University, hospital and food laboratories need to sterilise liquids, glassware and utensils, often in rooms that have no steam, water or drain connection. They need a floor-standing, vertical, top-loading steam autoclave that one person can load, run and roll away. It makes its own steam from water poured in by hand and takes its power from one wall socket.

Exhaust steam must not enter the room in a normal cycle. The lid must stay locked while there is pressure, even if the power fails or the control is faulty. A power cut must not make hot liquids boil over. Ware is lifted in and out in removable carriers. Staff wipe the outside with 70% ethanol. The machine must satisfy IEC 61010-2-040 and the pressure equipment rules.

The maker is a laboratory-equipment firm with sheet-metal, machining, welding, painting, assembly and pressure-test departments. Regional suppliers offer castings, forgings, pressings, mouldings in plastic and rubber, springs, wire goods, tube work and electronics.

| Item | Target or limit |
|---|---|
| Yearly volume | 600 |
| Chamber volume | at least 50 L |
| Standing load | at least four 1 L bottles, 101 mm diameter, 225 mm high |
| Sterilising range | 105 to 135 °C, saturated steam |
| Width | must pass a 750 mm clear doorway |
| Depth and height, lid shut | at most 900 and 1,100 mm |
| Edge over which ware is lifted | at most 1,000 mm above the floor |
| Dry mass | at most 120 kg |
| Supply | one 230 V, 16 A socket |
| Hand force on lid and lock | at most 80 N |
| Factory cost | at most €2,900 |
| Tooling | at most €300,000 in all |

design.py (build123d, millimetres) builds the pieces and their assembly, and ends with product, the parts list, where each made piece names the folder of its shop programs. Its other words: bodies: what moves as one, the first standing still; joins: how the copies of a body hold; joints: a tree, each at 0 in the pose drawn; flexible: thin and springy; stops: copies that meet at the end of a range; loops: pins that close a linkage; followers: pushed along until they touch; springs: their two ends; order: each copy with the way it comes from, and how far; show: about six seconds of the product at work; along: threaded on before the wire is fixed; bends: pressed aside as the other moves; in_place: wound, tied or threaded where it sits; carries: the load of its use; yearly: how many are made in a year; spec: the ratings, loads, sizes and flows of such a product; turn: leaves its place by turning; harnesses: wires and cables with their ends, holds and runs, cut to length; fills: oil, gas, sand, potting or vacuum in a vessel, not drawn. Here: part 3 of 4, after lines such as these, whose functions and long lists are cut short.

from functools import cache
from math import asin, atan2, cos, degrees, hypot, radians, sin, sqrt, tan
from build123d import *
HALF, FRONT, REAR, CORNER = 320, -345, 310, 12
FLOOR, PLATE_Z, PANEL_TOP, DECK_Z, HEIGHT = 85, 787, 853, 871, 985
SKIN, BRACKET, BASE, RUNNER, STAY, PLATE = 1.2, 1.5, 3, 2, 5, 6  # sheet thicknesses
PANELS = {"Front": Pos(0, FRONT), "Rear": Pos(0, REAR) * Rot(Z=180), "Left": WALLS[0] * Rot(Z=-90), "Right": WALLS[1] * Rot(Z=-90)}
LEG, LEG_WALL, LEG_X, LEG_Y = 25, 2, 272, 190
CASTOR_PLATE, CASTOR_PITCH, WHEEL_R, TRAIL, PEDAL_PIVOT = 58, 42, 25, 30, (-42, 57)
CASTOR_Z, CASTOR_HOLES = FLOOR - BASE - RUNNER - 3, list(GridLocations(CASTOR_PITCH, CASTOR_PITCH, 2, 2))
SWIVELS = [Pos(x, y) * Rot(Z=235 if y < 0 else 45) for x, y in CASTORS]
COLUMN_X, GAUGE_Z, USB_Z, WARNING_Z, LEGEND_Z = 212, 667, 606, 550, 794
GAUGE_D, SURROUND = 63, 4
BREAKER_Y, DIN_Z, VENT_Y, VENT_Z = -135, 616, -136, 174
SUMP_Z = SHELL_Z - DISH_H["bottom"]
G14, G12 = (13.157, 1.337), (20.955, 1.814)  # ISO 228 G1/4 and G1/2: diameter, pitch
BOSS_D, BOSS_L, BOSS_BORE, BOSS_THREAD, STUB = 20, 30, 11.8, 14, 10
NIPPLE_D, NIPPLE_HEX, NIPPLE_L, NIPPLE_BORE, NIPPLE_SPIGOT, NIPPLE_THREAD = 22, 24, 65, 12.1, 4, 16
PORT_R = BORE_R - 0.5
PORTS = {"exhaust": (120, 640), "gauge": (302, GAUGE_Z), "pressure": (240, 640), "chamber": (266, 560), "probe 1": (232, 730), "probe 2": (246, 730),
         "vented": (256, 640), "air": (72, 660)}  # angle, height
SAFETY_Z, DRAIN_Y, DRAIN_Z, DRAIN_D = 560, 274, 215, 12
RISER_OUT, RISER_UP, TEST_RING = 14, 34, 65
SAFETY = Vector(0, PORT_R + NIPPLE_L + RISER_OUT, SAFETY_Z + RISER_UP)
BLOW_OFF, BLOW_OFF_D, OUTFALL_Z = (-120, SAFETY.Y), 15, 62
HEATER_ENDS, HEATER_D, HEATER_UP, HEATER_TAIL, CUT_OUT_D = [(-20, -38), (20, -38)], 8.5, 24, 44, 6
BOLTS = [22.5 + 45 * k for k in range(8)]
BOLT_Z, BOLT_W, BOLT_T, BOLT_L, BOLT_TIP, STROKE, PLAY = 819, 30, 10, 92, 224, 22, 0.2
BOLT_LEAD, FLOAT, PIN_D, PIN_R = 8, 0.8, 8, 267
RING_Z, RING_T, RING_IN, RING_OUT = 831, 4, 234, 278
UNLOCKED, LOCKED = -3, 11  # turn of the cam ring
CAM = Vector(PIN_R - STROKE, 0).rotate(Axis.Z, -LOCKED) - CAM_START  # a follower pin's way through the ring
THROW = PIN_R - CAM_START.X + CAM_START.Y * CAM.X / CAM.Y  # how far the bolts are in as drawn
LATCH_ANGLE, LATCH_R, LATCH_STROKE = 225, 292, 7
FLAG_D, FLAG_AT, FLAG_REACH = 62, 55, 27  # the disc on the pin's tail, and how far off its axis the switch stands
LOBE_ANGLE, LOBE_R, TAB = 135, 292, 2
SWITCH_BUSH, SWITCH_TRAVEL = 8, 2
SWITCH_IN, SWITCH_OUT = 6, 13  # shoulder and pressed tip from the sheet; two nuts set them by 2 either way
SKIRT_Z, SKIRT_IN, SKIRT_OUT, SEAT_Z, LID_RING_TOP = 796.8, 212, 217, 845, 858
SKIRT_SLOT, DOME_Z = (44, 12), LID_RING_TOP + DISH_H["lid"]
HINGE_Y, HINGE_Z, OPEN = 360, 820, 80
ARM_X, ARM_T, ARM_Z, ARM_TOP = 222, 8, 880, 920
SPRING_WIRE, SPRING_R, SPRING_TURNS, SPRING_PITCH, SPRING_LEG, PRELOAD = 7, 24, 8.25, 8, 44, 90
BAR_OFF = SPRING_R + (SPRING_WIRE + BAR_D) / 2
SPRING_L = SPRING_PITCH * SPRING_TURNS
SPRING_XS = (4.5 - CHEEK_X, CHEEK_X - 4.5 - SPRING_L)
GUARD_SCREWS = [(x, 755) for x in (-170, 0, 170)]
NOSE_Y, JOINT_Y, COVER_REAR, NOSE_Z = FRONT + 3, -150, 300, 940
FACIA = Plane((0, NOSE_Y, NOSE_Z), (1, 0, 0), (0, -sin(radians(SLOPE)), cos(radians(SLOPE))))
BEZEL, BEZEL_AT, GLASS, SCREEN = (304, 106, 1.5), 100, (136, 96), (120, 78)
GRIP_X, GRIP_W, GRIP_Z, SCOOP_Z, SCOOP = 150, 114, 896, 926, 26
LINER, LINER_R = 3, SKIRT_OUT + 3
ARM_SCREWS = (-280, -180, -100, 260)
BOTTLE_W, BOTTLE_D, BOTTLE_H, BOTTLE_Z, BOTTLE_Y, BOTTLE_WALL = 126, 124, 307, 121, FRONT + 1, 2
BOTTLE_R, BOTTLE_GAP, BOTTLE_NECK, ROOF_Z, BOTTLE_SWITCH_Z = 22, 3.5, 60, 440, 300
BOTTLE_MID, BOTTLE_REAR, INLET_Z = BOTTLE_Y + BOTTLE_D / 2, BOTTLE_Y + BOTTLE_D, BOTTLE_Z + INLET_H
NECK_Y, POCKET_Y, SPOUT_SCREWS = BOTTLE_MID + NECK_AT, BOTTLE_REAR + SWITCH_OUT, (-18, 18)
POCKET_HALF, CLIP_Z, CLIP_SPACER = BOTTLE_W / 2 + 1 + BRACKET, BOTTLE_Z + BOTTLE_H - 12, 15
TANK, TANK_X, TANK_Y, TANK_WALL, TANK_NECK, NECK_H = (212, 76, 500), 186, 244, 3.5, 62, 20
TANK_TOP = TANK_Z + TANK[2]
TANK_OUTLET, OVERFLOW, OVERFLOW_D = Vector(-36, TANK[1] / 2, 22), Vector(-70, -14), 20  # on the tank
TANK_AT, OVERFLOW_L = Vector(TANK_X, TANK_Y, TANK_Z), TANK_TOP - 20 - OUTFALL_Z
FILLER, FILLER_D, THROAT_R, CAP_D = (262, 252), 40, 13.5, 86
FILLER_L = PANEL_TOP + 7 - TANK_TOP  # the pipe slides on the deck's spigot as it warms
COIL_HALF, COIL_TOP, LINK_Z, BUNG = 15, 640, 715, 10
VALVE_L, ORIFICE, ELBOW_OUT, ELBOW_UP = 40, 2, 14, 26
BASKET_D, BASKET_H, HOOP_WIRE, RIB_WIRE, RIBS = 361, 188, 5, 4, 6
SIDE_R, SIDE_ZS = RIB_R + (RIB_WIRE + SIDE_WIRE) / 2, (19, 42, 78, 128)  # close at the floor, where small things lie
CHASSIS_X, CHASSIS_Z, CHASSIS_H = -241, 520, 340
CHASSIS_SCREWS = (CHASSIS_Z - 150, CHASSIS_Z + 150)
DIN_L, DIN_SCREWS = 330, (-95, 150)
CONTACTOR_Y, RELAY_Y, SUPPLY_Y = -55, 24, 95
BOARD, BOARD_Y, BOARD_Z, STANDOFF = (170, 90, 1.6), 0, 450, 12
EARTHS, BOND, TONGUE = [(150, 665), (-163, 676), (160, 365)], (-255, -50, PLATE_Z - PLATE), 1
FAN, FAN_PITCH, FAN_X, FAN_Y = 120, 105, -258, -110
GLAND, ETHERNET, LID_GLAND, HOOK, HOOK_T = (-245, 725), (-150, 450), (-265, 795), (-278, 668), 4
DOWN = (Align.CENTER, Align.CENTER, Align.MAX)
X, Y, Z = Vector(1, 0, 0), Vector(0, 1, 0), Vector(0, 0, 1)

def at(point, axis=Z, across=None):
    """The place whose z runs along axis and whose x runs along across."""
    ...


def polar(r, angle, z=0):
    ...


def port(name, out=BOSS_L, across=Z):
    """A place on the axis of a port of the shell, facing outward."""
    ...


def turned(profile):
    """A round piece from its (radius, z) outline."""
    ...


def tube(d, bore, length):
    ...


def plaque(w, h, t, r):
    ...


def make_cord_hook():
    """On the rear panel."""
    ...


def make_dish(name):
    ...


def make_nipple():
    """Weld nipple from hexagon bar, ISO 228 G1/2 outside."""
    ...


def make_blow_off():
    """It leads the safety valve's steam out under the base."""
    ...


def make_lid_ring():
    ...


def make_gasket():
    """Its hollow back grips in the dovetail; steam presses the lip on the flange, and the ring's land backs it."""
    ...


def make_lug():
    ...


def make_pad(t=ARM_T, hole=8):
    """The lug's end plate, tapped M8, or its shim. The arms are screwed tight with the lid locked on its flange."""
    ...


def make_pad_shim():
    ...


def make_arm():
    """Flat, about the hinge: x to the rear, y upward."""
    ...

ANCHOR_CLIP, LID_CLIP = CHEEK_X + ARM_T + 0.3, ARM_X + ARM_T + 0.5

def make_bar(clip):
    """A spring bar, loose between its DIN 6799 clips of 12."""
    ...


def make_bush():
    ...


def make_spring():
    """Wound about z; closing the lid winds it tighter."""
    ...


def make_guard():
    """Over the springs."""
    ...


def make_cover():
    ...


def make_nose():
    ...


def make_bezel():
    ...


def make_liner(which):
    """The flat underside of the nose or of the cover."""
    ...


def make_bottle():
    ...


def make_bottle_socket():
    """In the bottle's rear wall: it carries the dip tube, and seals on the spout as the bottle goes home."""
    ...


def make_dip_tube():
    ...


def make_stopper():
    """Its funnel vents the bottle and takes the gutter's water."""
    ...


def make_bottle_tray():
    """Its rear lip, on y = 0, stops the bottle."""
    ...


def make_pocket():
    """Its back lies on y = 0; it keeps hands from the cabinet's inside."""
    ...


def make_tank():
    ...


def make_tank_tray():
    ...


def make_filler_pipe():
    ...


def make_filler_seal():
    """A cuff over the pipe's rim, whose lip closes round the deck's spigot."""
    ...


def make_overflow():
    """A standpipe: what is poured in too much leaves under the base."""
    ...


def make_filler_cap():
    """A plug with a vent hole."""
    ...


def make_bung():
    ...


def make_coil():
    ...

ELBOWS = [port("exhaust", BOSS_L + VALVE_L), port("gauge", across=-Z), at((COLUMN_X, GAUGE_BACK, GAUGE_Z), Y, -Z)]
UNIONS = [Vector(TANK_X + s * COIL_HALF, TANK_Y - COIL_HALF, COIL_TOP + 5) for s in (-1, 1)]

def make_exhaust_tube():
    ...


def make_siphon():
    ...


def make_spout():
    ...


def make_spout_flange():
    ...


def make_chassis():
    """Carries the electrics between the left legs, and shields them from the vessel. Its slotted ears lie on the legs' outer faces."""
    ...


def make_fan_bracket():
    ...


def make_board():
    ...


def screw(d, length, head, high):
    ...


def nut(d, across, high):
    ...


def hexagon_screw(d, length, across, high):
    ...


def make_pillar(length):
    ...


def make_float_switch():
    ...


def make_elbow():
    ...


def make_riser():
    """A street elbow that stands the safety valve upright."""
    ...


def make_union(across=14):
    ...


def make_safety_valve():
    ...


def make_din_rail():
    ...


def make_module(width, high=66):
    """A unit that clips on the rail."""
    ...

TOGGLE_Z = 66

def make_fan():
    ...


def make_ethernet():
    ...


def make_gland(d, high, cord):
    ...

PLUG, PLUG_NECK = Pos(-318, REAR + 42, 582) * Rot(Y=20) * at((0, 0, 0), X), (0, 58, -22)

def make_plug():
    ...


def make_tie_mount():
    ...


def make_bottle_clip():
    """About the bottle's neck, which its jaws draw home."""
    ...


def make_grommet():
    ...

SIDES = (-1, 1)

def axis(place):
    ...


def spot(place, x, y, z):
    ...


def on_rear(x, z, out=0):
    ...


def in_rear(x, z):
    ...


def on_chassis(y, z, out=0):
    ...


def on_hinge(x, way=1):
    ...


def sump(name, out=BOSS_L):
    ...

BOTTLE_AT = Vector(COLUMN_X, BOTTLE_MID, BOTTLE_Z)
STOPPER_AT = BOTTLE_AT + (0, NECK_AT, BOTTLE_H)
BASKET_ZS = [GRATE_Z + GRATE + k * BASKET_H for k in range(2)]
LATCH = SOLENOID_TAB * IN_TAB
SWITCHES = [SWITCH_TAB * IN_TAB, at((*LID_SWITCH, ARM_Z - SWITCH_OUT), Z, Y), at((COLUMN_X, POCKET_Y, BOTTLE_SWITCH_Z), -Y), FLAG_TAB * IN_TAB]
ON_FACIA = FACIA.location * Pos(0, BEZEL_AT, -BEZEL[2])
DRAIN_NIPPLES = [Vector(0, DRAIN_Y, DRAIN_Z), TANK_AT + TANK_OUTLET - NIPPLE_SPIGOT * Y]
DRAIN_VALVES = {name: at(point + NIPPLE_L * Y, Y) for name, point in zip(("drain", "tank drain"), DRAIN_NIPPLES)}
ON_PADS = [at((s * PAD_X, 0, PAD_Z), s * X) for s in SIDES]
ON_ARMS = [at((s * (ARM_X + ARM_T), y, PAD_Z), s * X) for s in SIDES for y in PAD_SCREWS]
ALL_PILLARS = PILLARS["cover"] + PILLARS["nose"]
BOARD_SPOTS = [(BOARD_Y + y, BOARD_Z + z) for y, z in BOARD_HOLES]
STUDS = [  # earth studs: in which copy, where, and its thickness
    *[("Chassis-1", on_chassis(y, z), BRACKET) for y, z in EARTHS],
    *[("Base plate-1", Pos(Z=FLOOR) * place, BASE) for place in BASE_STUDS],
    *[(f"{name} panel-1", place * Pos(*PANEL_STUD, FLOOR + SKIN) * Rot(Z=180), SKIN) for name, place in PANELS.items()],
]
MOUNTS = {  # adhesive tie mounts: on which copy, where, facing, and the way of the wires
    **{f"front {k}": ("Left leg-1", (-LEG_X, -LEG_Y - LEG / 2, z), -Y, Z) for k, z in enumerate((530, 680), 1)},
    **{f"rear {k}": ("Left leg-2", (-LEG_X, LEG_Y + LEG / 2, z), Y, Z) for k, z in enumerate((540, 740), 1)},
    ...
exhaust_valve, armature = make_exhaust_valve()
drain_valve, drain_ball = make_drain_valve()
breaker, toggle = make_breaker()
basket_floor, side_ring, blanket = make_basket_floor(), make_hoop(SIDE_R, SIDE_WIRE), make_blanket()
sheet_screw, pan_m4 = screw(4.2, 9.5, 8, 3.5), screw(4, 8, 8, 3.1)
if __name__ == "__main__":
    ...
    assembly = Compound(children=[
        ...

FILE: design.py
        *[on_hinge(x) * Rot(Z=-90) * make_spring() for x in SPRING_XS],  # Balance spring
        *[on_hinge(-ARM_X, -s) * make_bush() for s in SIDES],  # Hinge bush
        *[on_hinge(ARM_X + ARM_T, s) * tube(37, 13, 3) for s in SIDES],  # Hinge washer
        *[on_hinge(ARM_X + ARM_T + 3, s) * turned([(12.5, 0), (12.5, 1.5), (6.1, 1.8), (6.1, 0.3), (11.5, 0)]) for s in SIDES],  # Disc spring
        *[on_hinge(ARM_X + ARM_T + 4.8, s) * nut(12, 18, 14.4) for s in SIDES],  # Hinge nut
        Pos(0, REAR) * make_guard(),  # Hinge guard-1
        *[on_rear(x, z, SKIN) * sheet_screw for x, z in GUARD_SCREWS],  # Guard screw
        Pos(0, 0, SKIRT_Z) * Rot(Z=BOLTS[0]) * make_lid_ring(),  # Lid ring-1
        at((0, 0, DOME_Z), -Z) * make_dish("lid"),  # Lid dish-1
        Pos(0, 0, SEAT_Z) * make_gasket(),  # Gasket-1
        *[at((0, 0, DOME_Z), s * Y, s * X) * make_lug() for s in SIDES],  # Lid lug
        *[place * make_pad() for place in ON_PADS],  # Lug pad
        *[place * Pos(Z=ARM_T) * make_pad_shim() for place in ON_PADS],  # Pad shim
        *[place * tube(21, 8.4, 4) for place in ON_ARMS],  # Arm washer
        *[place * Pos(Z=4) * hexagon_screw(8, 25, 13, 5.3) for place in ON_ARMS],  # Arm screw
        *[at((0, 0, DOME_Z), -Z, s * X) * blanket for s in SIDES],  # Lid insulation
        *[on_hinge(x) * make_arm() for x in (-ARM_X - ARM_T, ARM_X)],  # Lid arm
        Pos(0, BAR_OFF, BAR_OFF) * on_hinge(0) * make_bar(LID_CLIP),  # Lid bar-1
        Pos(0, 0, ARM_Z - LINER) * make_liner("cover"),  # Rear liner-1
        Pos(0, 0, ARM_Z - LINER) * make_liner("nose"),  # Front liner-1
        *[at((s * (ARM_X + ARM_T / 2), y, ARM_Z - LINER), -Z) * pan_m4 for s in SIDES for y in ARM_SCREWS],  # Liner screw
        Pos() * make_cover(),  # Lid cover-1
        Pos() * make_nose(),  # Lid nose-1
        *[Pos(x, y, ARM_Z + h) * Rot(X=180) * turned([(2, -8), (2.5, -8), (2.5, 0), (2, 0)]) for x, y, h in ALL_PILLARS],  # Insert
        *[Pos(x, y, ARM_Z) * make_pillar(h) for x, y, h in ALL_PILLARS[:6]],  # Long pillar
        *[Pos(x, y, ARM_Z) * make_pillar(h) for x, y, h in ALL_PILLARS[6:]],  # Short pillar
        *[at((x, y, ARM_Z - LINER), -Z) * pan_m4 for x, y, _ in ALL_PILLARS],  # Pillar screw
        ON_FACIA * make_bezel(),  # Bezel-1
        ON_FACIA * (plaque(*GLASS, BEZEL[2], 3) + Box(*SCREEN, 14, align=DOWN)),  # Touch screen-1
        port("exhaust") * exhaust_valve,  # Exhaust valve-1
        port("exhaust") * armature,  # Valve armature-1
        at((0, PORT_R + NIPPLE_L, SAFETY_Z), Y, Z) * make_riser(),  # Riser elbow-1
        Pos(SAFETY) * Rot(Z=90) * make_safety_valve(),  # Safety valve-1
        Pos() * make_blow_off(),  # Discharge pipe-1
        *[place * drain_valve for place in DRAIN_VALVES.values()],  # Drain valve
        *[place * drain_ball for place in DRAIN_VALVES.values()],  # Drain handle
        *[place * make_elbow() for place in ELBOWS],  # Elbow
        Pos(UNIONS[0]) * make_union(17),  # Check valve-1
        Pos(UNIONS[1]) * make_union(),  # Union-1
        Pos() * make_exhaust_tube(),  # Exhaust tube-1
        Pos() * make_siphon(),  # Gauge siphon-1
        Pos() * make_spout(),  # Spout tube-1
        at((COLUMN_X, POCKET_Y, INLET_Z), Y) * make_spout_flange(),  # Spout flange-1
        *[at((COLUMN_X + x, POCKET_Y + TAB, INLET_Z), Y) * sheet_screw for x in SPOUT_SCREWS],  # Spout screw
        Pos(TANK_X, TANK_Y) * make_coil(),  # Condenser coil-1
        Pos(TANK_X, TANK_Y, TANK_TOP + NECK_H - BUNG) * make_bung(),  # Bung-1
        Pos(TANK_X, TANK_Y, TANK_TOP + NECK_H) * make_float_switch(),  # Float switch-1
        Pos(TANK_X, TANK_Y, FLOOR) * make_tank_tray(),  # Tank tray-1
        Pos(TANK_AT) * make_tank(),  # Cooling tank-1
        at(DRAIN_NIPPLES[1], Y) * make_nipple(),  # Tank nipple-1
        Pos(OVERFLOW + (TANK_X, TANK_Y, OUTFALL_Z)) * make_overflow(),  # Overflow pipe-1
        Pos(*FILLER, TANK_TOP) * make_filler_pipe(),  # Filler pipe-1
        Pos(*FILLER, TANK_TOP + FILLER_L) * make_filler_seal(),  # Filler seal-1
        Pos(*FILLER, DECK_Z) * make_filler_cap(),  # Filler cap-1
        Pos(COLUMN_X, BOTTLE_REAR, BOTTLE_Z) * make_bottle_tray(),  # Bottle tray-1
        Pos(COLUMN_X, POCKET_Y) * make_pocket(),  # Bottle pocket-1
        Pos(COLUMN_X, NECK_Y, CLIP_Z) * make_bottle_clip(),  # Bottle clip-1
        at((COLUMN_X, POCKET_Y - BRACKET, CLIP_Z), -Y) * nut(4, 8, CLIP_SPACER),  # Clip spacer-1
        *[at((COLUMN_X, POCKET_Y + y, CLIP_Z), way) * pan_m4 for y, way in ((-BRACKET - CLIP_SPACER - 0.8, -Y), (0, Y))],  # Clip screw
        Pos(COLUMN_X, NECK_Y, ROOF_Z) * make_grommet(),  # Grommet-1
        Pos(BOTTLE_AT) * make_bottle(),  # Exhaust bottle-1
        at((COLUMN_X, BOTTLE_REAR, INLET_Z), Y) * make_bottle_socket(),  # Bottle socket-1
        Pos(BOTTLE_AT) * make_dip_tube(),  # Dip tube-1
        Pos(STOPPER_AT) * make_stopper(),  # Bottle stopper-1
        Pos(FAN_X, FAN_Y) * make_fan_bracket(),  # Fan bracket-1
        at((FAN_X, FAN_Y, VENT_Z), -X) * make_fan(),  # Fan-1
        *[at((FAN_X - 25, FAN_Y, VENT_Z), -X) * hole * screw(4, 35, 8, 3.1) for hole in GridLocations(FAN_PITCH, FAN_PITCH, 2, 2)],  # Fan screw
        *[at((FAN_X + TAB, FAN_Y, VENT_Z), X) * hole * nut(4, 7, 5) for hole in GridLocations(FAN_PITCH, FAN_PITCH, 2, 2)],  # Fan nut
        Pos() * make_chassis(),  # Chassis-1
        *[at((-LEG_X - LEG / 2 - BRACKET, s * LEG_Y, z), -X) * sheet_screw for s in SIDES for z in CHASSIS_SCREWS],  # Chassis screw
        on_chassis(0, DIN_Z) * make_din_rail(),  # DIN rail-1
        *[on_chassis(y, DIN_Z, 1) * sheet_screw for y in DIN_SCREWS],  # DIN rail screw
        on_chassis(BREAKER_Y, DIN_Z) * breaker,  # Breaker-1
        on_chassis(BREAKER_Y, DIN_Z) * toggle,  # Breaker toggle-1
        on_chassis(CONTACTOR_Y, DIN_Z) * make_module(36),  # Contactor-1
        on_chassis(RELAY_Y, DIN_Z) * make_module(45),  # Solid-state relay-1
        on_chassis(SUPPLY_Y, DIN_Z) * make_module(53, 58),  # Power supply-1
        *[on_chassis(y, z, -BRACKET) * tube(4.2, 3, STANDOFF) for y, z in BOARD_SPOTS],  # Standoff
        on_chassis(BOARD_Y, BOARD_Z, STANDOFF - BRACKET) * make_board(),  # Controller board-1
        *[on_chassis(y, z, STANDOFF - BRACKET + BOARD[2]) * screw(3, 6, 5.6, 2.4) for y, z in BOARD_SPOTS],  # Board screw
        *[place * Pos(Z=-t) * tube(5, 0, 16) for _, place, t in STUDS],  # Earth stud
        *[place * Pos(Z=TONGUE) * nut(5, 8, 6.2) for _, place, _ in STUDS],  # Earth nut
        at(BOND, -Z) * Pos(0, 0, TONGUE) * screw(5, 8, 9.5, 2.75),  # Bonding screw-1
        on_rear(*GLAND) * make_gland(16, 25, 10),  # Cord gland-1
        in_rear(*GLAND) * nut(16, 22, 5),  # Cord gland nut-1
        on_rear(*LID_GLAND) * make_gland(12, 22, 5),  # Lid gland-1
        in_rear(*LID_GLAND) * nut(12, 17, 5),  # Lid gland nut-1
        on_rear(*ETHERNET) * make_ethernet(),  # Ethernet port-1
        in_rear(*ETHERNET) * nut(22, 27, 5),  # Ethernet nut-1
        Pos(HOOK[0], REAR, HOOK[1]) * make_cord_hook(),  # Cord hook-1
        *[on_rear(HOOK[0], HOOK[1] - z, HOOK_T) * sheet_screw for z in (20, 45)],  # Hook screw
        *[at(point, normal, along) * make_tie_mount() for _, point, normal, along in MOUNTS.values()],  # Tie mount
        PLUG * make_plug(),  # Mains plug-1
    ])


# ---- Wiring


def end(on, by, point, out, **more):
    return {"on": on, "by": by, "at": point, "out": out, **more}


def lead(on, place, z):
    """The wires that a unit comes with, leaving along its axis."""
    return end(on, "lead", spot(place, 0, 0, z), axis(place) * (1 if z > 0 else -1))


def terminal(on, y, side, deep=22):
    """Screw terminals on the upper or lower side of a unit on the rail."""
    return end(on, "ferrule", (CHASSIS_X - deep, y, DIN_Z + 42 * side), side * Z, row=Y, pitch=9)


def lug(k, out=None):
    """A ring terminal under the nut of earth stud k."""
    place = STUDS[k - 1][1]
    return end(f"Earth stud-{k}", "ring M5", place.position, out or Plane(place).x_dir, row=axis(place))


def harness(name, after, ends, runs, holds=None, cover=None, later=None, **lines):
    """The board's sockets and the tie mounts are found by their names in the runs; runs from the board take the cover; later adds words to ends and holds."""
    stops = [stop for run in runs for stop in run if isinstance(stop, str)]
    ties = {key: {"tie": f"Tie mount-{k}", "at": Vector(point) + 7.5 * normal, "along": along} for k, (key, (_, point, normal, along)) in enumerate(MOUNTS.items(), 1) if key in stops}
    sockets = {stop: {"board": "Controller board-1", "ref": stop, "keyed": "label"} for stop in stops if stop[0] == "J"}
    ends, holds = ({key: words | (later or {}).get(key, {}) for key, words in places.items()} for places in (sockets | ends, ties | (holds or {})))
    runs = [{"via": run, "cover": cover} if cover and run[0] in sockets else run for run in runs]
    return {"name": name, "after": after, "ends": ends, "holds": holds, "runs": runs, **lines}


def wires(socket, *units, size="AWG24 silicone", amps=0.4):
    """From the socket's pins in turn to each (unit, its nets, colour)."""
    lines = [(net, f"{to}.{pin}", colour) for to, nets, colour in units for pin, net in enumerate(nets.split(), 1)]
    return [[net, f"{socket}.{pin}", to, f"{size} {'black' if net == 'GND' else 'red' if net[0] == '+' else colour}", amps] for pin, (net, to, colour) in enumerate(lines, 1)]


def cable(kind, a, b, nets):
    return {"kind": kind, "from": a, "to": b, "cores": [[net, str(pin), str(pin), colour, 0.4] for pin, (net, colour) in enumerate(zip(nets.split(), ("brown", "white", "green", "yellow")), 1)]}


CORD_COIL = [(HOOK[0] - 44 * sin(radians(a)), REAR + 14 + 11 * a / 360, HOOK[1] - 36 + 46 * cos(radians(a))) for a in range(1080, -1, -60)]
AMPS, LIVE, NEUTRAL, EARTH_WIRE = 13.1, "2.5 mm2 silicone brown", "2.5 mm2 silicone blue", "2.5 mm2 green-yellow"
HARNESSES = [
    harness(
        "Mains", "Mains plug-1",
        {"plug": end("Mains plug-1", "mould", spot(PLUG, *PLUG_NECK), Plane(PLUG).y_dir), "strip": {"by": "strip", "at": (GLAND[0], 215, GLAND[1]), "along": Y},
         "breaker": terminal("Breaker-1", BREAKER_Y, 1), "earth": lug(1, Z)},
        [["plug", 1245, *CORD_COIL, (-190, 324, 676), (-165, 365, 695), (-205, 392, 718), "gland", 109, "strip"],
         ["strip", 245, (-250, 80, 720), "top", 160, (-260, -115, 700), "breaker"], ["strip", 165, "earth"]],
        {"gland": {"by": "Cord gland-1", "at": (GLAND[0], REAR + 10, GLAND[1]), "along": Y}},
        cables=[{"kind": "3x2.5 mains cable grey", "d": 9.6, "from": "plug", "to": "strip", "cores": [["L", "1", "1", "brown", AMPS], ["N", "2", "2", "blue", AMPS], ["PE", "3", "3", "green-yellow", 0]]}],
        wires=[["L", "strip.1", "breaker.1", LIVE, AMPS], ["N", "strip.2", "breaker.2", NEUTRAL, AMPS], ["PE", "strip.3", "earth.1", EARTH_WIRE]]),
    harness(
        "Vessel earth", "@electrics", {"chassis": lug(2, Z), "vessel": end("Bonding screw-1", "ring M5", BOND, -Y, row=-Z)},
        [["chassis", 160, "vessel"]], wires=[["PE", "chassis.1", "vessel.1", EARTH_WIRE]]),
    harness("Frame earth", "@electrics", {"chassis": lug(3, -Z), "base": lug(8)}, [["chassis", 305, "base"]], wires=[["PE", "chassis.1", "base.1", EARTH_WIRE]]),
    *[harness(f"{name} earth", f"@{name.lower()}", {"base": lug(4 + k), "panel": lug(9 + k)}, [["base", 150, spot(place, 40, 50, FLOOR + 40), "panel"]], wires=[["PE", "base.1", "panel.1", EARTH_WIRE]])
      for k, (name, place) in enumerate(PANELS.items())],
    harness(
        "Feed", "Board screw-6",
        {"breaker": terminal("Breaker-1", BREAKER_Y, -1), "contactor": terminal("Contactor-1", CONTACTOR_Y, -1), "supply": terminal("Power supply-1", SUPPLY_Y + 12, -1)},
        [["breaker", 120, (-263, -95, 535), "contactor", 210, (-263, -30, 535), (-263, 80, 535), "supply"]],
        wires=[["L1", "breaker.1", "contactor.1", LIVE, AMPS], ["N1", "breaker.2", "contactor.2", NEUTRAL, AMPS], ["L1", "contactor.1", "supply.1", "1.5 mm2 brown", 0.3], ["N1", "contactor.2", "supply.2", "1.5 mm2 blue", 0.3]]),
    harness(
        "Relay link", "Board screw-6",
        {"contactor": terminal("Contactor-1", CONTACTOR_Y - 6, 1, 36), "relay": terminal("Solid-state relay-1", RELAY_Y, 1, 36)},
        [["contactor", 122, (-277, -18, 695), "relay"]], wires=[["L2", "contactor.1", "relay.1", LIVE, AMPS]]),
    harness(
        "Heater", "@electrics",
        {"contactor": terminal("Contactor-1", CONTACTOR_Y + 6, 1), "relay": terminal("Solid-state relay-1", RELAY_Y, -1, 10),
         **{f"pole {k}": end("Heater-1", "lead", (x, y, SUMP_Z - HEATER_TAIL), -Z) for k, (x, y) in enumerate(HEATER_ENDS, 1)}},
        [["contactor", 262, (-263, -38, 680), (-262, -24, 655), (-260, -24, 575), (-250, 0, 522), "middle"], ["relay", 82, "middle", 205, (-249, 125, 510), "drop", 345, (-240, 130, 310), (-130, 0, 215), "fork"],
         ["fork", 75, "pole 1"], ["fork", 115, "pole 2"]],
        {"fork": {"at": (-70, -38, 215), "along": X}},
        wires=[["L3", "relay.1", "pole 1.1", LIVE, AMPS], ["N2", "contactor.1", "pole 2.1", NEUTRAL, AMPS]]),
    harness(
        "Supply", "Board screw-6", {"supply": terminal("Power supply-1", SUPPLY_Y - 12, -1, 40)},
        [["J1", 100, "supply"]], wires=wires("J1", ("supply", "VIN GND", "red"), size="AWG22 silicone", amps=1.2)),
    harness(
        "Control", "Board screw-6", {"coil": terminal("Contactor-1", CONTACTOR_Y, -1, 40), "relay": terminal("Solid-state relay-1", RELAY_Y, -1, 40)},
        [["J2", 110, "coil"], ["J2", 110, "relay"]], wires=wires("J2", ("coil", "LOCKED COIL", "orange"), ("relay", "LOCKED SSR", "violet"))),
    harness(
        "Rear", "@deck",
        {"lid": lead("Limit switch-2", SWITCHES[1], -SWITCH_IN - 20), "lock": lead("Limit switch-1", SWITCHES[0], -SWITCH_IN - 20), "valve": end("Exhaust valve-1", "lead", spot(port("exhaust"), 52, 0, VALVE_L / 2), Z),
         "float": lead("Float switch-1", Pos(TANK_X, TANK_Y, TANK_TOP + NECK_H), 6)},
        [["J3", 215, (-296, 150, 475), (-296, 205, 490), "rear 1", 210, "rear 2"], ["rear 2", 220, (-255, 225, 775), (-190, 225, 750), "valve"],
         ["rear 2", 130, (-262, 230, 800), "lid"], ["rear 2", 165, (-275, 228, 790), (-268, 185, 822), "lock"],
         ["rear 2", 230, (-255, 250, 768), (-190, 290, 748), "hatch 1", 225, "hatch 2", 195, (175, 280, 715), "float"]],
        cover="spiral", wires=wires("J3", ("lid", "COOL SHUT", "orange"), ("lock", "SHUT BOLTED", "yellow"), ("valve", "+24V VALVE", "violet"), ("float", "TANK GND TANK_T", "white"))),
    harness(
        "Sensors", "@electrics",
        {"chamber": lead("Chamber sensor-1", port("chamber"), 22), "pressure": lead("Pressure transducer-1", port("pressure"), 42), "vented": lead("Pressure switch-1", port("vented"), 42),
         "solenoid": end("Lock solenoid-1", "lead", spot(LATCH, 0, 0, -20) + 13 * Z, Z), "pin": end("Limit switch-4", "lead", spot(SWITCHES[3], -9, 0, -20), -Plane(SWITCHES[3]).x_dir),
         **{f"probe {k}": lead(f"Load probe-{k}", port(f"probe {k}"), 22) for k in (1, 2)}},
        [["J4", 240, (-297, -150, 440), (-297, -212, 462), "front 1", 155, "front 2"], ["J9", 215, (-297, -150, 470), (-295, -207, 482), "front 1"],
         ["front 1", 330, (-240, -240, 570), (-60, -290, 562), "chamber"], ["front 2", 225, (-240, -250, 705), (-165, -270, 650), "pressure"], ["front 2", 310, (-240, -265, 705), (-100, -305, 650), "vented"],
         ["front 2", 170, (-200, -235, 730), "probe 1"], ["front 2", 255, (-230, -250, 735), (-135, -268, 732), "probe 2"],
         ["front 2", 250, (-225, -290, 740), (-170, -318, 780), "latch", 135, (-180, -250, 835), (-205, -230, 862), "solenoid"], ["latch", 70, (-175, -262, 820), "pin"]],
        cover="spiral",
        wires=wires("J4", *[(name, f"FP{k} TP{k} TN{k} FN{k}", colour) for k, name, colour in ((1, "chamber", "white"), (2, "probe 1", "grey"), (3, "probe 2", "yellow"))], size="AWG26 PTFE", amps=0.01)
        + wires("J9", ("pressure", "+5V PRESS GND", "green"), ("vented", "+24V VENTED", "brown"), ("solenoid", "VENTED LATCH", "violet"), ("pin", "BOLTED LOCKED", "orange"))),
    harness(
        "Sump", "@electrics",
        {"cutout": lead("Overheat cut-out-1", sump("cut-out"), 24), "level": lead("Level electrode-1", sump("level"), 20), "bottle": lead("Limit switch-3", SWITCHES[2], -SWITCH_IN - 20),
         "fan": end("Fan-1", "lead", (FAN_X - 12, FAN_Y + FAN / 2, VENT_Z + 40), Y)},
        [["J5", 75, "low", 375, (-245, 5, 140), "floor 1"], ["floor 1", 325, "floor 2", 295, (212, -140, 130), (212, -150, 280), "bottle"],
         ["low", 195, (-265, -10, 240), "fan"], ["floor 1", 207, (-52, 25, 130), "cutout"], ["floor 1", 280, (15, 30, 130), "level"]],
        cover="spiral", wires=wires("J5", ("cutout", "+24V COOL", "orange"), ("level", "LEVEL GND", "white"), ("bottle", "BOTTLE GND", "grey"), ("fan", "+24V FAN", "violet"))),
    harness(
        "Screen", "@nose", {"screen": end("Touch screen-1", "JST XH 4", spot(ON_FACIA, -SCREEN[0] / 2, 0, -9), -X, row=FACIA.y_dir)},
        [["J6", 260, (-300, 120, 430), (-306, 180, 510), "back", 250, (-295, 215, 730), (-280, 265, 790), "gland", 190, (-252, 385, 850), "arm 1", 205, "arm 2", 205, (-252, 0, 896), "arm 3", 310, (-235, -170, 925), (-170, -235, 940), "screen"]],
        {"gland": {"by": "Lid gland-1", "at": (LID_GLAND[0], REAR + 10, LID_GLAND[1]), "along": Y}},
        later={"gland": {"after": "@lid"}, "back": {"after": "@lid"}, "J6": {"after": "@lid", "fitted_in_place": True}},  # it is tied into the lid before the cover goes on
        cables=[cable("4x0.25 cable", "J6", "screen", "+5V GND LCD_TX LCD_RX")]),
    harness(
        "Network", "@rear", {"port": lead("Ethernet port-1", on_rear(*ETHERNET), -35)},
        [["J7", 335, (-292, 120, 447), (-292, 215, 447), (-200, 235, 450), "port"]], cover="sleeve", wires=wires("J7", ("port", "+5V GND LAN_TX LAN_RX", "white"))),
    harness(
        "USB", "@front", {"socket": end("USB socket-1", "lead", (COLUMN_X + 7.15, FRONT + 18, USB_Z), X)},
        [["J8", 205, (-298, -100, 413), (-304, -185, 422), "across", 465, (-40, -265, 435), "roof", 270, (245, -238, 490), (262, -305, 585), "socket"]], cables=[cable("4x0.14 screened cable", "J8", "socket", "VBUS DM DP GND")]),
]

# ---- The product


def copies(name, count, first=1):
    return [f"{name}-{k}" for k in range(first, first + count)]


def made(material, finish, *names):
    return {name: {"folder": name.lower().replace(" ", "_"), "material": material, "finish": finish} for name in names}


def unit(what, finish, material, grams, *threads):
    return {"bought": what, "finish": finish, "material": material, "grams": grams, "threads": list(threads)}


def thread(male, size, start, end, x=0, y=0):
    return {"male": male, "d": size[0], "pitch": size[1], "from": [x, y, start], "to": [x, y, end]}


def put(names, way=Z, travel=40):
    return {"put": [names] if isinstance(names, str) else names, "from": way, "travel": travel}


def stick(*hosts):
    """Steps for the tie mounts on these copies."""
    return [put(f"Tie mount-{k}", normal, 20) for k, (host, _, normal, _) in enumerate(MOUNTS.values(), 1) if host in hosts]


def earth(host):
    """Steps for the earth studs in this copy."""
    return [put(f"Earth {part}-{k}", way * axis(place), 25) for k, (copy, place, _) in enumerate(STUDS, 1) if copy == host for part, way in (("stud", -1), ("nut", 1))]


def group(name, first, *steps):
    return {"group": name, "steps": [{"put": put(first)["put"]}, *steps]}


def joint(name, kind, point, way, span=None, on="frame", **more):
    return {"name": name, "type": kind, "on": on, "moves": name, "at": point, "axis": way, **({"range": span} if span else {}), **more}


def act(name, moved, start, stop, grip, point, by, curve):
    return {"act": name, "joint": moved, "from": start, "to": stop, "grip": grip, "at": point, "hold": "Base plate-1", "by": by, "curve": curve, "source": "worked"}


def basket(k):
    """Ribs, hoops from the lowest up, floor ring and floor, and handles of basket k."""
    hoops = copies("Basket ring", len(SIDE_ZS), len(SIDE_ZS) * k + 1) + [f"Basket hoop-{k + 1}"]
    floor = [f"{name}-{k + 1}" for name in ("Outer floor ring", "Basket floor")]
    return copies("Basket rib", RIBS, RIBS * k + 1), hoops, floor, copies("Basket handle", 4, 4 * k + 1)


def pairs(first, second, how):
    """Joins copies one to one, or all of them to one."""
    return [[a, second if isinstance(second, str) else second[k], how] for k, a in enumerate(first)]


STAINLESS, STEEL, WHITE, GREY, BLACK = "stainless steel 304", "stainless steel", "#f2f2f2", "#8c8c8c plastic", "black plastic"
STUB_THREAD = thread(True, G14, 0, -STUB)
CASTOR, GAUGE_NAME = "swivel castor 50 with brake, plate 58 x 58, 60 kg", "panel pressure gauge 63, 0 to 0.6 MPa, G1/4 at the rear"

SWITCH, SOLENOID = "plunger microswitch M8, 24 V 3 A, 2 N", "lock solenoid 24 V 8 W, spring-extended, stroke 7, with M4 tail for manual release"
EXHAUST, DRAIN = "steam solenoid valve G1/4 with strainer, normally closed, orifice 2, 24 V 8 W", "ball valve G1/2 with latching handle and hose barb 12, 800 N mm"
BREAKER = "two-pole circuit breaker with overcurrent and 30 mA residual-current trips, 230 V 16 A, rail clip, toggle 10 N"
LEG_NAMES = copies("Left leg", 2) + copies("Right leg", 2)
MODULES = ["Breaker-1", "Contactor-1", "Solid-state relay-1", "Power supply-1"]
ON_BASE = ["Tank tray-1", "Bottle pocket-1", "Fan bracket-1", "Drain stay-1"]
ON_PLATE = copies("Bolt guide", 16) + copies("Hinge cheek", 2) + copies("Switch bracket", 2) + ["Solenoid bracket-1"]
ON_FRONT = ["Lever plate-1", "Legend plate-1", "Warning plate-1", "Gauge surround-1"]
SWITCH_NAMES = ("lock switch", "lid switch", "bottle switch", "pin switch")
BASKETS = [basket(0), basket(1)]
LID_LOADS = [*copies("Balance spring", 2), *copies("Disc spring", 2), ["Hinge bush-1", "Lid arm-1"], ["Hinge bush-2", "Lid arm-2"]]
GRIP = (GRIP_X, NOSE_Y + 2, GRIP_Z)
OPENED = {"lock": UNLOCKED, "lid": OPEN}

product = {
    "name": "Vertical top-loading autoclave, 60 L",
    "yearly": 600,
    "pieces": {
        **made("mild steel S235", "grey paint", "Base plate", "Base runner", "Base rib", "Left leg", "Right leg", "Leg cap", "Drain stay"),
        **made("steel DC01", "grey paint", "Tank tray", "Bottle tray", "Bottle pocket", "Fan bracket"),
        **made("steel DC01", WHITE + " paint", "Front panel", "Rear panel", "Left panel", "Right panel", "Side rail", "Hinge guard", "Cord hook"),
        **made("galvanised steel DX51D", "zinc steel", "Chassis", "Service hatch"),
        **made("aluminium 5052-H32", "#b4b4b4 paint", "Rear liner", "Front liner"),
        **made("PC-ABS V0", WHITE + " plastic", "Deck", "Lid cover"),
        **made("PC-ABS V0", GREY, "Lid nose", "Gauge surround", "Knob"),
        **made("ABS", WHITE + " plastic", "Lever plate", "Legend plate", "Warning plate"),
        **made("ABS", "#4a4a4a plastic", "Bezel"),
        **made(STAINLESS, STEEL, "Shell", "Bottom dish", "Mouth flange", "Mouth plate", "Port boss", "Nipple", "Drain pipe", "Bottom plate", "Deck plate"),
        **made(STAINLESS, STEEL, "Basket rib", "Basket hoop", "Basket ring", "Basket floor", "Outer floor ring", "Basket handle"),
        **made(STAINLESS, STEEL, "Bolt guide", "Cam ring", "Lock lever", "Solenoid bracket", "Switch bracket", "Hinge cheek", "Anchor bar", "Spacer tube", "Thrust tube"),
        **made(STAINLESS, STEEL, "Lid ring", "Lid dish", "Lid lug", "Lid arm", "Lid bar", "Exhaust tube", "Gauge siphon", "Spout tube", "Condenser coil"),
        **made(STAINLESS, STEEL, "Lug pad", "Pad shim", "Pin flag", "Sensor skid", "Gutter wall", "Gutter pipe", "Discharge pipe", "Spout flange", "Dip tube"),
        "Heater clip": {"folder": "heater_clip", "material": "stainless spring steel 301", "finish": STEEL, "flexible": True},
        **made("stainless steel 303", STEEL, "Hinge shaft"),
        **made("stainless steel 420", STEEL, "Lock bolt"),
        **made("spring steel", "blackened steel", "Balance spring"),
        **made("phosphor bronze", "bronze", "Ring post", "Hinge bush"),
        **made("acetal (POM)", BLACK, "Spring sleeve"),
        **made("silicone", "black rubber", "Gasket", "Filler cap", "Bung", "Filler seal", "Bottle socket", "Bottle stopper"),  # 50 Shore A
        **made("felt", "felt", "Insulation jacket", "Lid insulation"),  # needled glass fibre, not wool
        **made("PP", "#e6e6e6 plastic", "Exhaust bottle", "Cooling tank", "Filler pipe", "Overflow pipe"),
        **made("FR4", "green plastic", "Controller board"),
        **{name: {"bought": "TAPPING 4.2x9.5"} for name in ("Deck screw", "Guard screw", "Hook screw", "DIN rail screw", "Chassis screw", "Hatch screw", "Spout screw")},
        **{name: {"bought": "ISO7045 M4x8"} for name in ("Rail screw", "Liner screw", "Pillar screw", "Clip screw")},
        "Base screw": unit("hexagon-head tapping screw ISO 1479 ST4.2 x 13", "zinc steel", "cold-heading steel C10C", 2, thread(True, (4.2, -1.4), 0, -13)),  # a ratchet spanner reaches it from the side
        "Arm screw": {"bought": "ISO4017 M8x25", "material": STAINLESS},  # set with thread lock
        "Arm washer": unit("heavy washer DIN 7349 M8", STEEL, STAINLESS, 9),
        "Thrust shim": unit("shim washer DIN 988 16 x 22 x 1", STEEL, STAINLESS, 1.4),
        "Leg screw": {"bought": "ISO4762 M6x16", "material": STAINLESS},  # set with thread lock
        "Post screw": {"bought": "ISO4762 M6x60", "material": STAINLESS},  # set with thread lock
        "Castor screw": {"bought": "ISO7380 M5x8", "material": STAINLESS},  # set with thread lock
        "Bonding screw": {"bought": "ISO7380 M5x8", "material": STAINLESS},
        "Fan screw": {"bought": "ISO7045 M4x35"},
        "Fan nut": {"bought": "ISO10511 M4"},
        "Board screw": {"bought": "ISO7045 M3x6"},
        "Follower pin": unit("grooved pin ISO 8740 8 x 18", STEEL, "stainless steel 303", 7),
        "Knob screw": {"bought": "ISO4026 M3x12", "material": STAINLESS},
        "Flag nut": {"bought": "ISO10511 M4"},
        "Heater nut": {"bought": "ISO4035 M14x1.5", "material": STAINLESS},
        "Solenoid nut": {"bought": "ISO4035 M14x1.5"},
        "Switch nut": {"bought": "ISO4035 M8x0.75"},
        "Hinge nut": {"bought": "ISO7040 M12"},
        "Hinge washer": unit("large washer ISO 7093 M12", STEEL, STAINLESS, 22),
        "Bar clip": {"bought": "DIN6799 12"},
        "Panel peg": {"bought": "STUD M4x8"},
        "Earth stud": {"bought": "STUD M5x16"},
        "Earth nut": {"bought": "ISO7040 M5"},
        "Standoff": {"bought": "STANDOFF M3x12"},
        "Insert": {"bought": "INSERT M4x8"},
        "Jacket band": {**unit("stainless band tie 8 x 1500", STEEL, STAINLESS, 25), "flexible": True},
        "Heater seal": unit("sealing ring DIN 7603 A 14 x 20 x 2", "copper", "copper", 3),
        "Post washer": unit("large washer ISO 7093 M6", STEEL, STAINLESS, 3),
        "Disc spring": unit("disc spring washer DIN 2093 25 x 12.2 x 1.5, 1800 N", "blackened steel", "spring steel", 4),
        "Long pillar": unit("hexagon spacer M4 x 80, male-female", "brass", "brass C360", 28, thread(False, (4, 0.7), 0, 10), thread(True, (4, 0.7), 80, 87)),
        "Short pillar": unit("hexagon spacer M4 x 50, male-female", "brass", "brass C360", 18, thread(False, (4, 0.7), 0, 10), thread(True, (4, 0.7), 50, 57)),
        "Clip spacer": unit("hexagon spacer M4 x 15, female", "brass", "brass C360", 6, thread(False, (4, 0.7), 0, CLIP_SPACER)),
        "Bottle clip": {**unit("spring tool clip for 54 to 62, 15 N", STEEL, "stainless spring steel 301", 17), "flexible": True},
        "Castor plate": unit(CASTOR, "zinc steel", "steel DC01", 90),
        "Castor fork": unit(CASTOR, "#2a2a2a plastic", "PA6-GF30", 70),
        "Castor wheel": unit(CASTOR, "#555555 plastic", "PA6", 50),
        "Castor pedal": unit(CASTOR, "#2a2a2a plastic", "PA6-GF30", 10),
        "Gauge": unit(GAUGE_NAME, WHITE + " paint", STAINLESS, 150, thread(True, (GAUGE_D, 1.5), 0, -28), thread(False, G14, -45, -32)),
        "Gauge needle": unit(GAUGE_NAME, "dark grey paint", "aluminium 5052-H32", 0.2),
        "Gauge lens": unit(GAUGE_NAME, "clear", "glass", 9),
        "Gauge nut": unit("ring nut M63 x 1.5", STEEL, STAINLESS, 60, thread(False, (GAUGE_D, 1.5), 0, 8)),
        "USB socket": unit("snap-in USB-A panel socket with lead", BLACK, "PA6", 6),
        "Ethernet port": unit("serial-to-Ethernet RJ45 panel module M22, 5 V 1 W", BLACK, "PA6", 25, thread(True, (22, 1.5), 0, -35)),
        "Ethernet nut": unit("lock nut M22 x 1.5", BLACK, "PA6", 3, thread(False, (22, 1.5), 0, 5)),
        "Cord gland": {"bought": "GLAND M16"},
        "Cord gland nut": unit("gland lock nut M16 x 1.5", BLACK, "PA6", 2, thread(False, (16, 1.5), 0, 5)),
        "Lid gland": {"bought": "GLAND M12"},
        "Lid gland nut": unit("gland lock nut M12 x 1.5", BLACK, "PA6", 1, thread(False, (12, 1.5), 0, 5)),
        "Mains plug": unit("angled mains plug CEE 7/7 250 V 16 A, moulded on its cord", "#666666 plastic", "PVC", 60),
        "Heater": unit("tubular immersion heater 230 V 3000 W, with sealed ends and leads, IP67", STEEL, "stainless steel 316", 400, *[thread(True, (14, 1.5), 2, -15, x, y) for x, y in HEATER_ENDS]),
        "Level electrode": unit("water-level electrode G1/4, sleeved in PTFE up to its tip", STEEL, "stainless steel 316", 35, STUB_THREAD),
        "Overheat cut-out": unit("screw-in thermostat cut-out G1/4, opens at 150 C, reset by hand", STEEL, "stainless steel 316", 50, STUB_THREAD),
        "Pressure transducer": unit("pressure transducer G1/4, 0 to 5 bar, 5 V, for steam", STEEL, "stainless steel 316", 70, STUB_THREAD),
        "Pressure switch": unit("pressure switch G1/4 for steam, opens above 20 mbar, proof 6 bar, 24 V 2 A", STEEL, "stainless steel 316", 90, STUB_THREAD),
        "Vacuum breaker": unit("vacuum relief valve G1/4 with 0.2 micron PTFE air filter, opens at 10 mbar", STEEL, "stainless steel 316", 90, STUB_THREAD),
        "Float switch": unit("reed float switch with 10 kOhm thermistor in its stem of 8, 24 V 0.5 A, to 120 C", "white plastic", "PVDF", 12),
        "Chamber sensor": unit("four-wire PT100 temperature sensor, class A, angled sheath 2.5", STEEL, "stainless steel 316", 4),
        "Probe gland": unit("compression gland G1/4 for a lead of 2.5", STEEL, "stainless steel 316", 30, STUB_THREAD),
        "Load probe": {**unit("four-wire PT100 load probe 2.5 x 100 on a flexible silicone cable", STEEL, "silicone", 12), "flexible": True},  # its tip is a stiff stainless sheath
        "Lock solenoid": unit(SOLENOID, "zinc steel", "mild steel S235", 140, thread(True, (14, 1.5), 0, 12)),
        "Solenoid pin": unit(SOLENOID, STEEL, "stainless steel 420", 15, thread(True, (4, 0.7), -FLAG_AT, -FLAG_AT - 9)),
        "Limit switch": unit(SWITCH, BLACK, "PBT-GF30", 12, thread(True, (SWITCH_BUSH, 0.75), -SWITCH_IN, 8)),
        "Switch plunger": unit(SWITCH, STEEL, STAINLESS, 2),
        "Touch screen": unit("colour touch screen 5 inch, serial, 5 V 2 W, with adhesive cover glass", "#1e1e1e plastic", "glass", 160),
        "Exhaust valve": unit(EXHAUST, STEEL, "stainless steel 316", 320, STUB_THREAD, thread(False, G14, VALVE_L, VALVE_L - STUB - 3)),
        "Valve armature": unit(EXHAUST, STEEL, "stainless steel 430", 8),
        "Safety valve": unit("spring safety relief valve G1/2, 2.8 bar, with test ring and compression outlet 15", STEEL, "stainless steel 316", 220, thread(False, G12, -14, 1)),
        "Drain valve": unit(DRAIN, STEEL, "stainless steel 316", 170, thread(False, G12, -14, 1)),
        "Drain handle": unit(DRAIN, STEEL, "stainless steel 316", 40),
        "Elbow": unit("compression elbow G1/4 x 8", STEEL, "stainless steel 316", 50, STUB_THREAD),
        "Union": unit("compression union 8", STEEL, "stainless steel 316", 35),
        "Check valve": unit("in-line check valve with compression ends 8, opens at 20 mbar", STEEL, "stainless steel 316", 45),
        "Riser elbow": unit("street elbow G1/2", STEEL, "stainless steel 316", 130, thread(False, G12, -14, 1), {**thread(True, G12, 0, 0), "from": [RISER_UP, 0, RISER_OUT], "to": [RISER_UP - 16, 0, RISER_OUT]}),
        "Tank nipple": unit("PP welding nipple G1/2", "#e6e6e6 plastic", "PP", 20, thread(True, G12, NIPPLE_L, NIPPLE_L - NIPPLE_THREAD)),
        "Tie mount": unit("adhesive cable tie mount 16 x 16", "white plastic", "PA6", 0.5),
        "Grommet": unit("grommet 12 x 16 x 1.5", "black rubber", "silicone", 1),
        "Fan": unit("fan 120 x 25, 24 V 4 W", BLACK, "PBT-GF30", 160),
        "DIN rail": unit("top-hat rail EN 60715 35 x 7.5 x 330", "zinc steel", "steel DC01", 110),
        "Breaker": unit(BREAKER, "#3a3a3a plastic", "PA6 V0", 260),
        "Breaker toggle": unit(BREAKER, "light grey plastic", "PA6 V0", 3),
        "Contactor": unit("two-pole contactor 230 V 25 A, coil 24 V 3 W, rail clip", "light grey plastic", "PA6 V0", 200),
        "Solid-state relay": unit("solid-state relay 230 V 25 A with heat sink, rail clip", BLACK, "aluminium 6063-T6", 260),
        "Power supply": unit("power supply 230 V to 24 V 60 W, fused, rail clip", "light grey plastic", "PC V0", 190),
    },
    "bodies": {
        "frame": ["Base plate-1"],
        "lid": ["Lid ring-1", "Lid dish-1", "Gasket-1", "Lid bar-1", "Rear liner-1", "Front liner-1", "Lid cover-1", "Lid nose-1", "Bezel-1", "Touch screen-1", *copies("Bar clip", 2, 3), *copies("Tie mount", 3, len(MOUNTS) - 2)]
        + [c for name, n in (("Lid lug", 2), ("Lug pad", 2), ("Pad shim", 2), ("Arm washer", 4), ("Arm screw", 4), ("Lid insulation", 2), ("Lid arm", 2), ("Hinge shaft", 1),
                             ("Hinge washer", 2), ("Disc spring", 2), ("Hinge nut", 2), ("Liner screw", 8), ("Insert", 8), ("Long pillar", 6), ("Short pillar", 2), ("Pillar screw", 8)) for c in copies(name, n)],
        "lock": ["Cam ring-1", "Lock lever-1", "Knob-1", "Knob screw-1"],
        **{f"bolt {k}": [f"Lock bolt-{k}", f"Follower pin-{k}"] for k in range(1, 9)},
        "interlock": ["Solenoid pin-1", "Pin flag-1", "Flag nut-1"],
        **{name: [f"Switch plunger-{k}"] for k, name in enumerate(SWITCH_NAMES, 1)},
        "lower basket": sum(BASKETS[0], []),
        "upper basket": sum(BASKETS[1], []),
        "bottle": ["Exhaust bottle-1", "Bottle socket-1", "Dip tube-1"],
        "stopper": ["Bottle stopper-1"],
        "filler cap": ["Filler cap-1"],
        "needle": ["Gauge needle-1"],
        "exhaust": ["Valve armature-1"],
        **{name: [f"Drain handle-{k}"] for k, name in enumerate(DRAIN_VALVES, 1)},
        "breaker": ["Breaker toggle-1"],
        "plug": ["Mains plug-1"],
        **{f"{part} {k}": [f"Castor {part}-{k}"] for k in range(1, 5) for part in ("fork", "wheel", "pedal")},
    },
    "joins": [
        # MIG welds of the frame
        *pairs(LEG_NAMES + ON_BASE, "Base plate-1", "weld"),
        *pairs(copies("Base runner", 2), "Base plate-1", "weld"),
        *pairs(copies("Base rib", 2), copies("Base runner", 2), "weld"),
        *pairs(copies("Leg cap", 4), LEG_NAMES, "weld"),
        ["Bottle tray-1", "Bottle pocket-1", "weld"],
        # TIG welds of vessel and lid
        *pairs(["Bottom dish-1", "Mouth flange-1", "Mouth plate-1", "Nipple-1", *copies("Port boss", len(PORTS)), *copies("Sensor skid", 2)], "Shell-1", "weld"),
        *pairs(["Drain pipe-1", *copies("Port boss", 2, len(PORTS) + 1)], "Bottom dish-1", "weld"),
        ["Nipple-2", "Drain pipe-1", "weld"],
        *pairs(ON_PLATE + ["Gutter wall-1", "Gutter pipe-1"], "Mouth plate-1", "weld"),
        *pairs(["Lid ring-1", *copies("Lid lug", 2)], "Lid dish-1", "weld"),
        *pairs(copies("Lug pad", 2), copies("Lid lug", 2), "weld"),
        ["Spout flange-1", "Spout tube-1", "weld"],
        ["Lock lever-1", "Cam ring-1", "weld"],
        # resistance welds of the baskets
        *[[rib, ring, "weld"] for ribs, hoops, floor, _ in BASKETS for rib in ribs for ring in hoops + floor],
        *[[handle, hoops[-1], "weld"] for _, hoops, _, handles in BASKETS for handle in handles],
        *pairs(["Filler pipe-1", "Overflow pipe-1", "Tank nipple-1"], "Cooling tank-1", "weld"),  # with heated tools
        # press fits
        ["Knob-1", "Lock lever-1", "press"],
        *pairs(copies("Follower pin", 8), copies("Lock bolt", 8), "press"),
        *pairs(copies("Hinge bush", 2), copies("Hinge cheek", 2), "press"),
        # knurled inserts are melted in; standoffs, pegs and studs are clinched, before any paint, and masked
        *pairs(copies("Insert", 4), "Lid cover-1", "press"),
        *pairs(copies("Insert", 4, 5), "Lid nose-1", "press"),
        *pairs(copies("Standoff", 6), "Chassis-1", "press"),
        *pairs(copies("Panel peg", 4), sorted(2 * copies("Side rail", 2)), "press"),
        *pairs(copies("Earth stud", len(STUDS)), [stud[0] for stud in STUDS], "press"),
        # pushed in by hand
        *pairs(["Condenser coil-1", "Cooling tank-1", "Float switch-1"], "Bung-1", "press"),
        ["Filler seal-1", "Filler pipe-1", "press"],
        ["Dip tube-1", "Bottle socket-1", "press"],
        ["Gasket-1", "Lid ring-1", "press"],  # a dovetail keeps it, and it pulls out for changing
        # the nuts of the compression fittings close ferrules on tubes and leads, and can be undone
        *pairs(["Elbow-1", "Check valve-1"], "Exhaust tube-1", "crimp"),
        *pairs(["Elbow-2", "Elbow-3"], "Gauge siphon-1", "crimp"),
        *pairs(["Check valve-1", "Union-1"], "Condenser coil-1", "crimp"),
        ["Union-1", "Spout tube-1", "crimp"],
        ["Safety valve-1", "Discharge pipe-1", "crimp"],
        *pairs(copies("Probe gland", 3), copies("Load probe", 2) + ["Chamber sensor-1"], "crimp"),
        # adhesive tape
        *pairs(ON_FRONT, "Front panel-1", "glue"),
        *pairs(["Bezel-1", "Touch screen-1"], "Lid nose-1", "glue"),
        ["Deck plate-1", "Deck-1", "glue"],
        *pairs(copies("Tie mount", len(MOUNTS)), [mount[0] for mount in MOUNTS.values()], "glue"),
        # the rest
        *pairs(copies("Lid insulation", 2), "Lid dish-1", "glue"),  # silicone adhesive for 200 C
        ["Heater clip-1", "Heater-1", "clamp"],
        ["Bottle socket-1", "Exhaust bottle-1", "snap"],
        *pairs(copies("Jacket band", 2), "Insulation jacket-1", "tie"),
        ["Gauge lens-1", "Gauge-1", "crimp"],
        *pairs(MODULES, "DIN rail-1", "clamp"),  # by their own spring clips
        ["USB socket-1", "Front panel-1", "snap"],
        ["Grommet-1", "Bottle pocket-1", "snap"],
        ["Bottom plate-1", "Bottom dish-1", "rests"],
        ["Cooling tank-1", "Tank tray-1", "rests"],
    ],
    "joints": [
        joint("lid", "hinge", (0, HINGE_Y, HINGE_Z), -X, (0, OPEN), after={"lock": UNLOCKED}, holds_by=["Lid arm-1", "Hinge bush-1"]),
        joint("lock", "hinge", (0, 0, RING_Z), Z, (UNLOCKED, LOCKED)),
        *[joint(f"bolt {k}", "slide", polar(PIN_R - THROW, a, BOLT_Z + BOLT_T / 2), polar(-1, a), (-THROW, STROKE - THROW)) for k, a in enumerate(BOLTS, 1)],
        # The solenoid's own spring pushes its pin into the ring's notch, and only current or its release draws it
        joint("interlock", "slide", LATCH.position, polar(-1, LATCH_ANGLE), (0, LATCH_STROKE), after={"lock": LOCKED}),
        *[joint(name, "slide", place.position, axis(place), (low, low + SWITCH_TRAVEL)) for name, place, low in zip(SWITCH_NAMES, SWITCHES, (-SWITCH_TRAVEL, 0, 0, -SWITCH_TRAVEL))],
        joint("lower basket", "slide", (0, 0, BASKET_ZS[0]), Z, (0, 1250), loose=True, after=OPENED | {"upper basket": 1260}),
        joint("upper basket", "slide", (0, 0, BASKET_ZS[1]), Z, (0, 1260), loose=True, after=OPENED),
        joint("bottle", "slide", BOTTLE_AT, -Y, (0, 140), comes_out=True, holds_by=["Bottle clip-1", "Exhaust bottle-1"]),
        joint("stopper", "slide", STOPPER_AT, Z, (0, 20), on="bottle", comes_out=True, after={"bottle": 140}, holds_by=["Bottle stopper-1", "Exhaust bottle-1"]),
        joint("filler cap", "slide", (*FILLER, DECK_Z), Z, (0, 15), comes_out=True, after=OPENED, holds_by=["Filler cap-1", "Deck-1"]),
        joint("needle", "hinge", (COLUMN_X, FRONT, GAUGE_Z), Y, (0, 270), holds_by="load"),
        joint("exhaust", "slide", port("exhaust", BOSS_L + VALVE_L / 2).position, Z, (0, 6), holds_by=["Valve armature-1", "Exhaust valve-1"]),  # its spring holds it shut, its coil open
        *[joint(name, "hinge", spot(place, 0, 0, 16), Z, (0, 90), holds_by=[f"Drain handle-{k}", f"Drain valve-{k}"]) for k, (name, place) in enumerate(DRAIN_VALVES.items(), 1)],
        joint("breaker", "hinge", (CHASSIS_X - TOGGLE_Z, BREAKER_Y, DIN_Z), -Y, (0, 40), holds_by=["Breaker toggle-1", "Breaker-1"]),
        joint("plug", "ball", spot(PLUG, *PLUG_NECK), Plane(PLUG).y_dir, slack=True),  # it hangs on the coiled cord
        *[j for k, swivel in enumerate(SWIVELS, 1) for j in (
            joint(f"fork {k}", "hinge", spot(swivel, 0, 0, 70), Z),
            joint(f"wheel {k}", "hinge", spot(swivel, -TRAIL, 0, WHEEL_R), Plane(swivel).y_dir, on=f"fork {k}"),
            joint(f"pedal {k}", "hinge", spot(swivel, PEDAL_PIVOT[0], 0, PEDAL_PIVOT[1]), -Plane(swivel).y_dir, (0, 20), on=f"fork {k}", holds_by=[f"Castor pedal-{k}", f"Castor fork-{k}"]))],
    ],
    "stops": [
        {"joint": "lid", "at": 0, "between": ["Gasket-1", "Mouth flange-1"]},
        {"joint": "lid", "at": OPEN, "between": ["Lid bar-1", "Hinge cheek-1"]},
        *[{"joint": "lock", "at": turn, "between": ["Cam ring-1", "Ring post-1"]} for turn in (UNLOCKED, LOCKED)],
        {"joint": "bottle", "at": 0, "between": ["Exhaust bottle-1", "Bottle tray-1"]},
    ],
    "loops": [{"type": "slot", "between": ["lock", f"bolt {k}"], "at": polar(PIN_R - THROW, a, RING_Z + RING_T / 2), "axis": Z, "along": CAM.rotate(Axis.Z, a).normalized()} for k, a in enumerate(BOLTS, 1)],
    "followers": [{"joint": name, "between": [f"Switch plunger-{k}", by], "toward": 1} for k, (name, by) in enumerate(zip(SWITCH_NAMES, ("Cam ring-1", "Lid arm-1", "Exhaust bottle-1", "Pin flag-1")), 1)],
    "bends": [["Bottle clip-1", "Exhaust bottle-1"]],
    "springs": [{"copy": f"Balance spring-{k}", "from": ["frame", (x, HINGE_Y - SPRING_LEG, HINGE_Z - SPRING_R)], "to": ["lid", (x + SPRING_L, HINGE_Y + SPRING_R, HINGE_Z + SPRING_LEG)]} for k, x in enumerate(SPRING_XS, 1)],
    "order": [
        {"put": ["Base plate-1"]},
        *earth("Base plate-1"),
        put(LEG_NAMES + ON_BASE),
        put(copies("Leg cap", 4)),
        put(copies("Base runner", 2), -Z),
        put(copies("Base rib", 2), -Z),
        put("Bottle tray-1", -Y, 150),
        *[put([f"Castor {part}-{k}" for part in ("plate", "fork", "wheel", "pedal")], -Z) for k in range(1, 5)],
        *[{"put": copies("Castor screw", 16)[k::4], "path": [-9 * Z, 3 * hole.position, -80 * Z]} for k, hole in enumerate(CASTOR_HOLES)],
        *stick("Base plate-1", "Bottle pocket-1", *LEG_NAMES),
        put("Fan-1", -X, 70),
        put(copies("Fan screw", 4), -X, 70),
        put(copies("Fan nut", 4), X),
        put("Grommet-1"),
        *[group(f"switch {k}", [f"Limit switch-{k}", f"Switch plunger-{k}"], put(f"Switch nut-{k + len(SWITCHES)}", axis(place))) for k, place in enumerate(SWITCHES, 1)],
        put("@switch 3", Y),
        group("clip", "Clip spacer-1", put("Bottle clip-1", -Y, 80), put("Clip screw-1", -Y, 80)),
        put("@clip", -Y, 180),
        put("Clip screw-2", Y),
        put("Switch nut-3", -Y, 180),
        group("bung", "Bung-1", put("Float switch-1", -Z)),
        group("condenser", "Condenser coil-1", put("@bung", Z, 120), put(["Check valve-1", "Union-1"])),
        group("tank", "Cooling tank-1", put("Filler pipe-1"), put("Overflow pipe-1", -Z, 500), put("Tank nipple-1", Y), put("Filler seal-1"), put("@condenser", Z, 800)),
        put("@tank", Z, 740),
        group("spout", "Spout tube-1", put("Spout flange-1", -Y)),
        {"put": ["@spout"], "path": [12 * Z, 35 * Y, 450 * Z]},
        put(copies("Spout screw", 2), Y, 20),
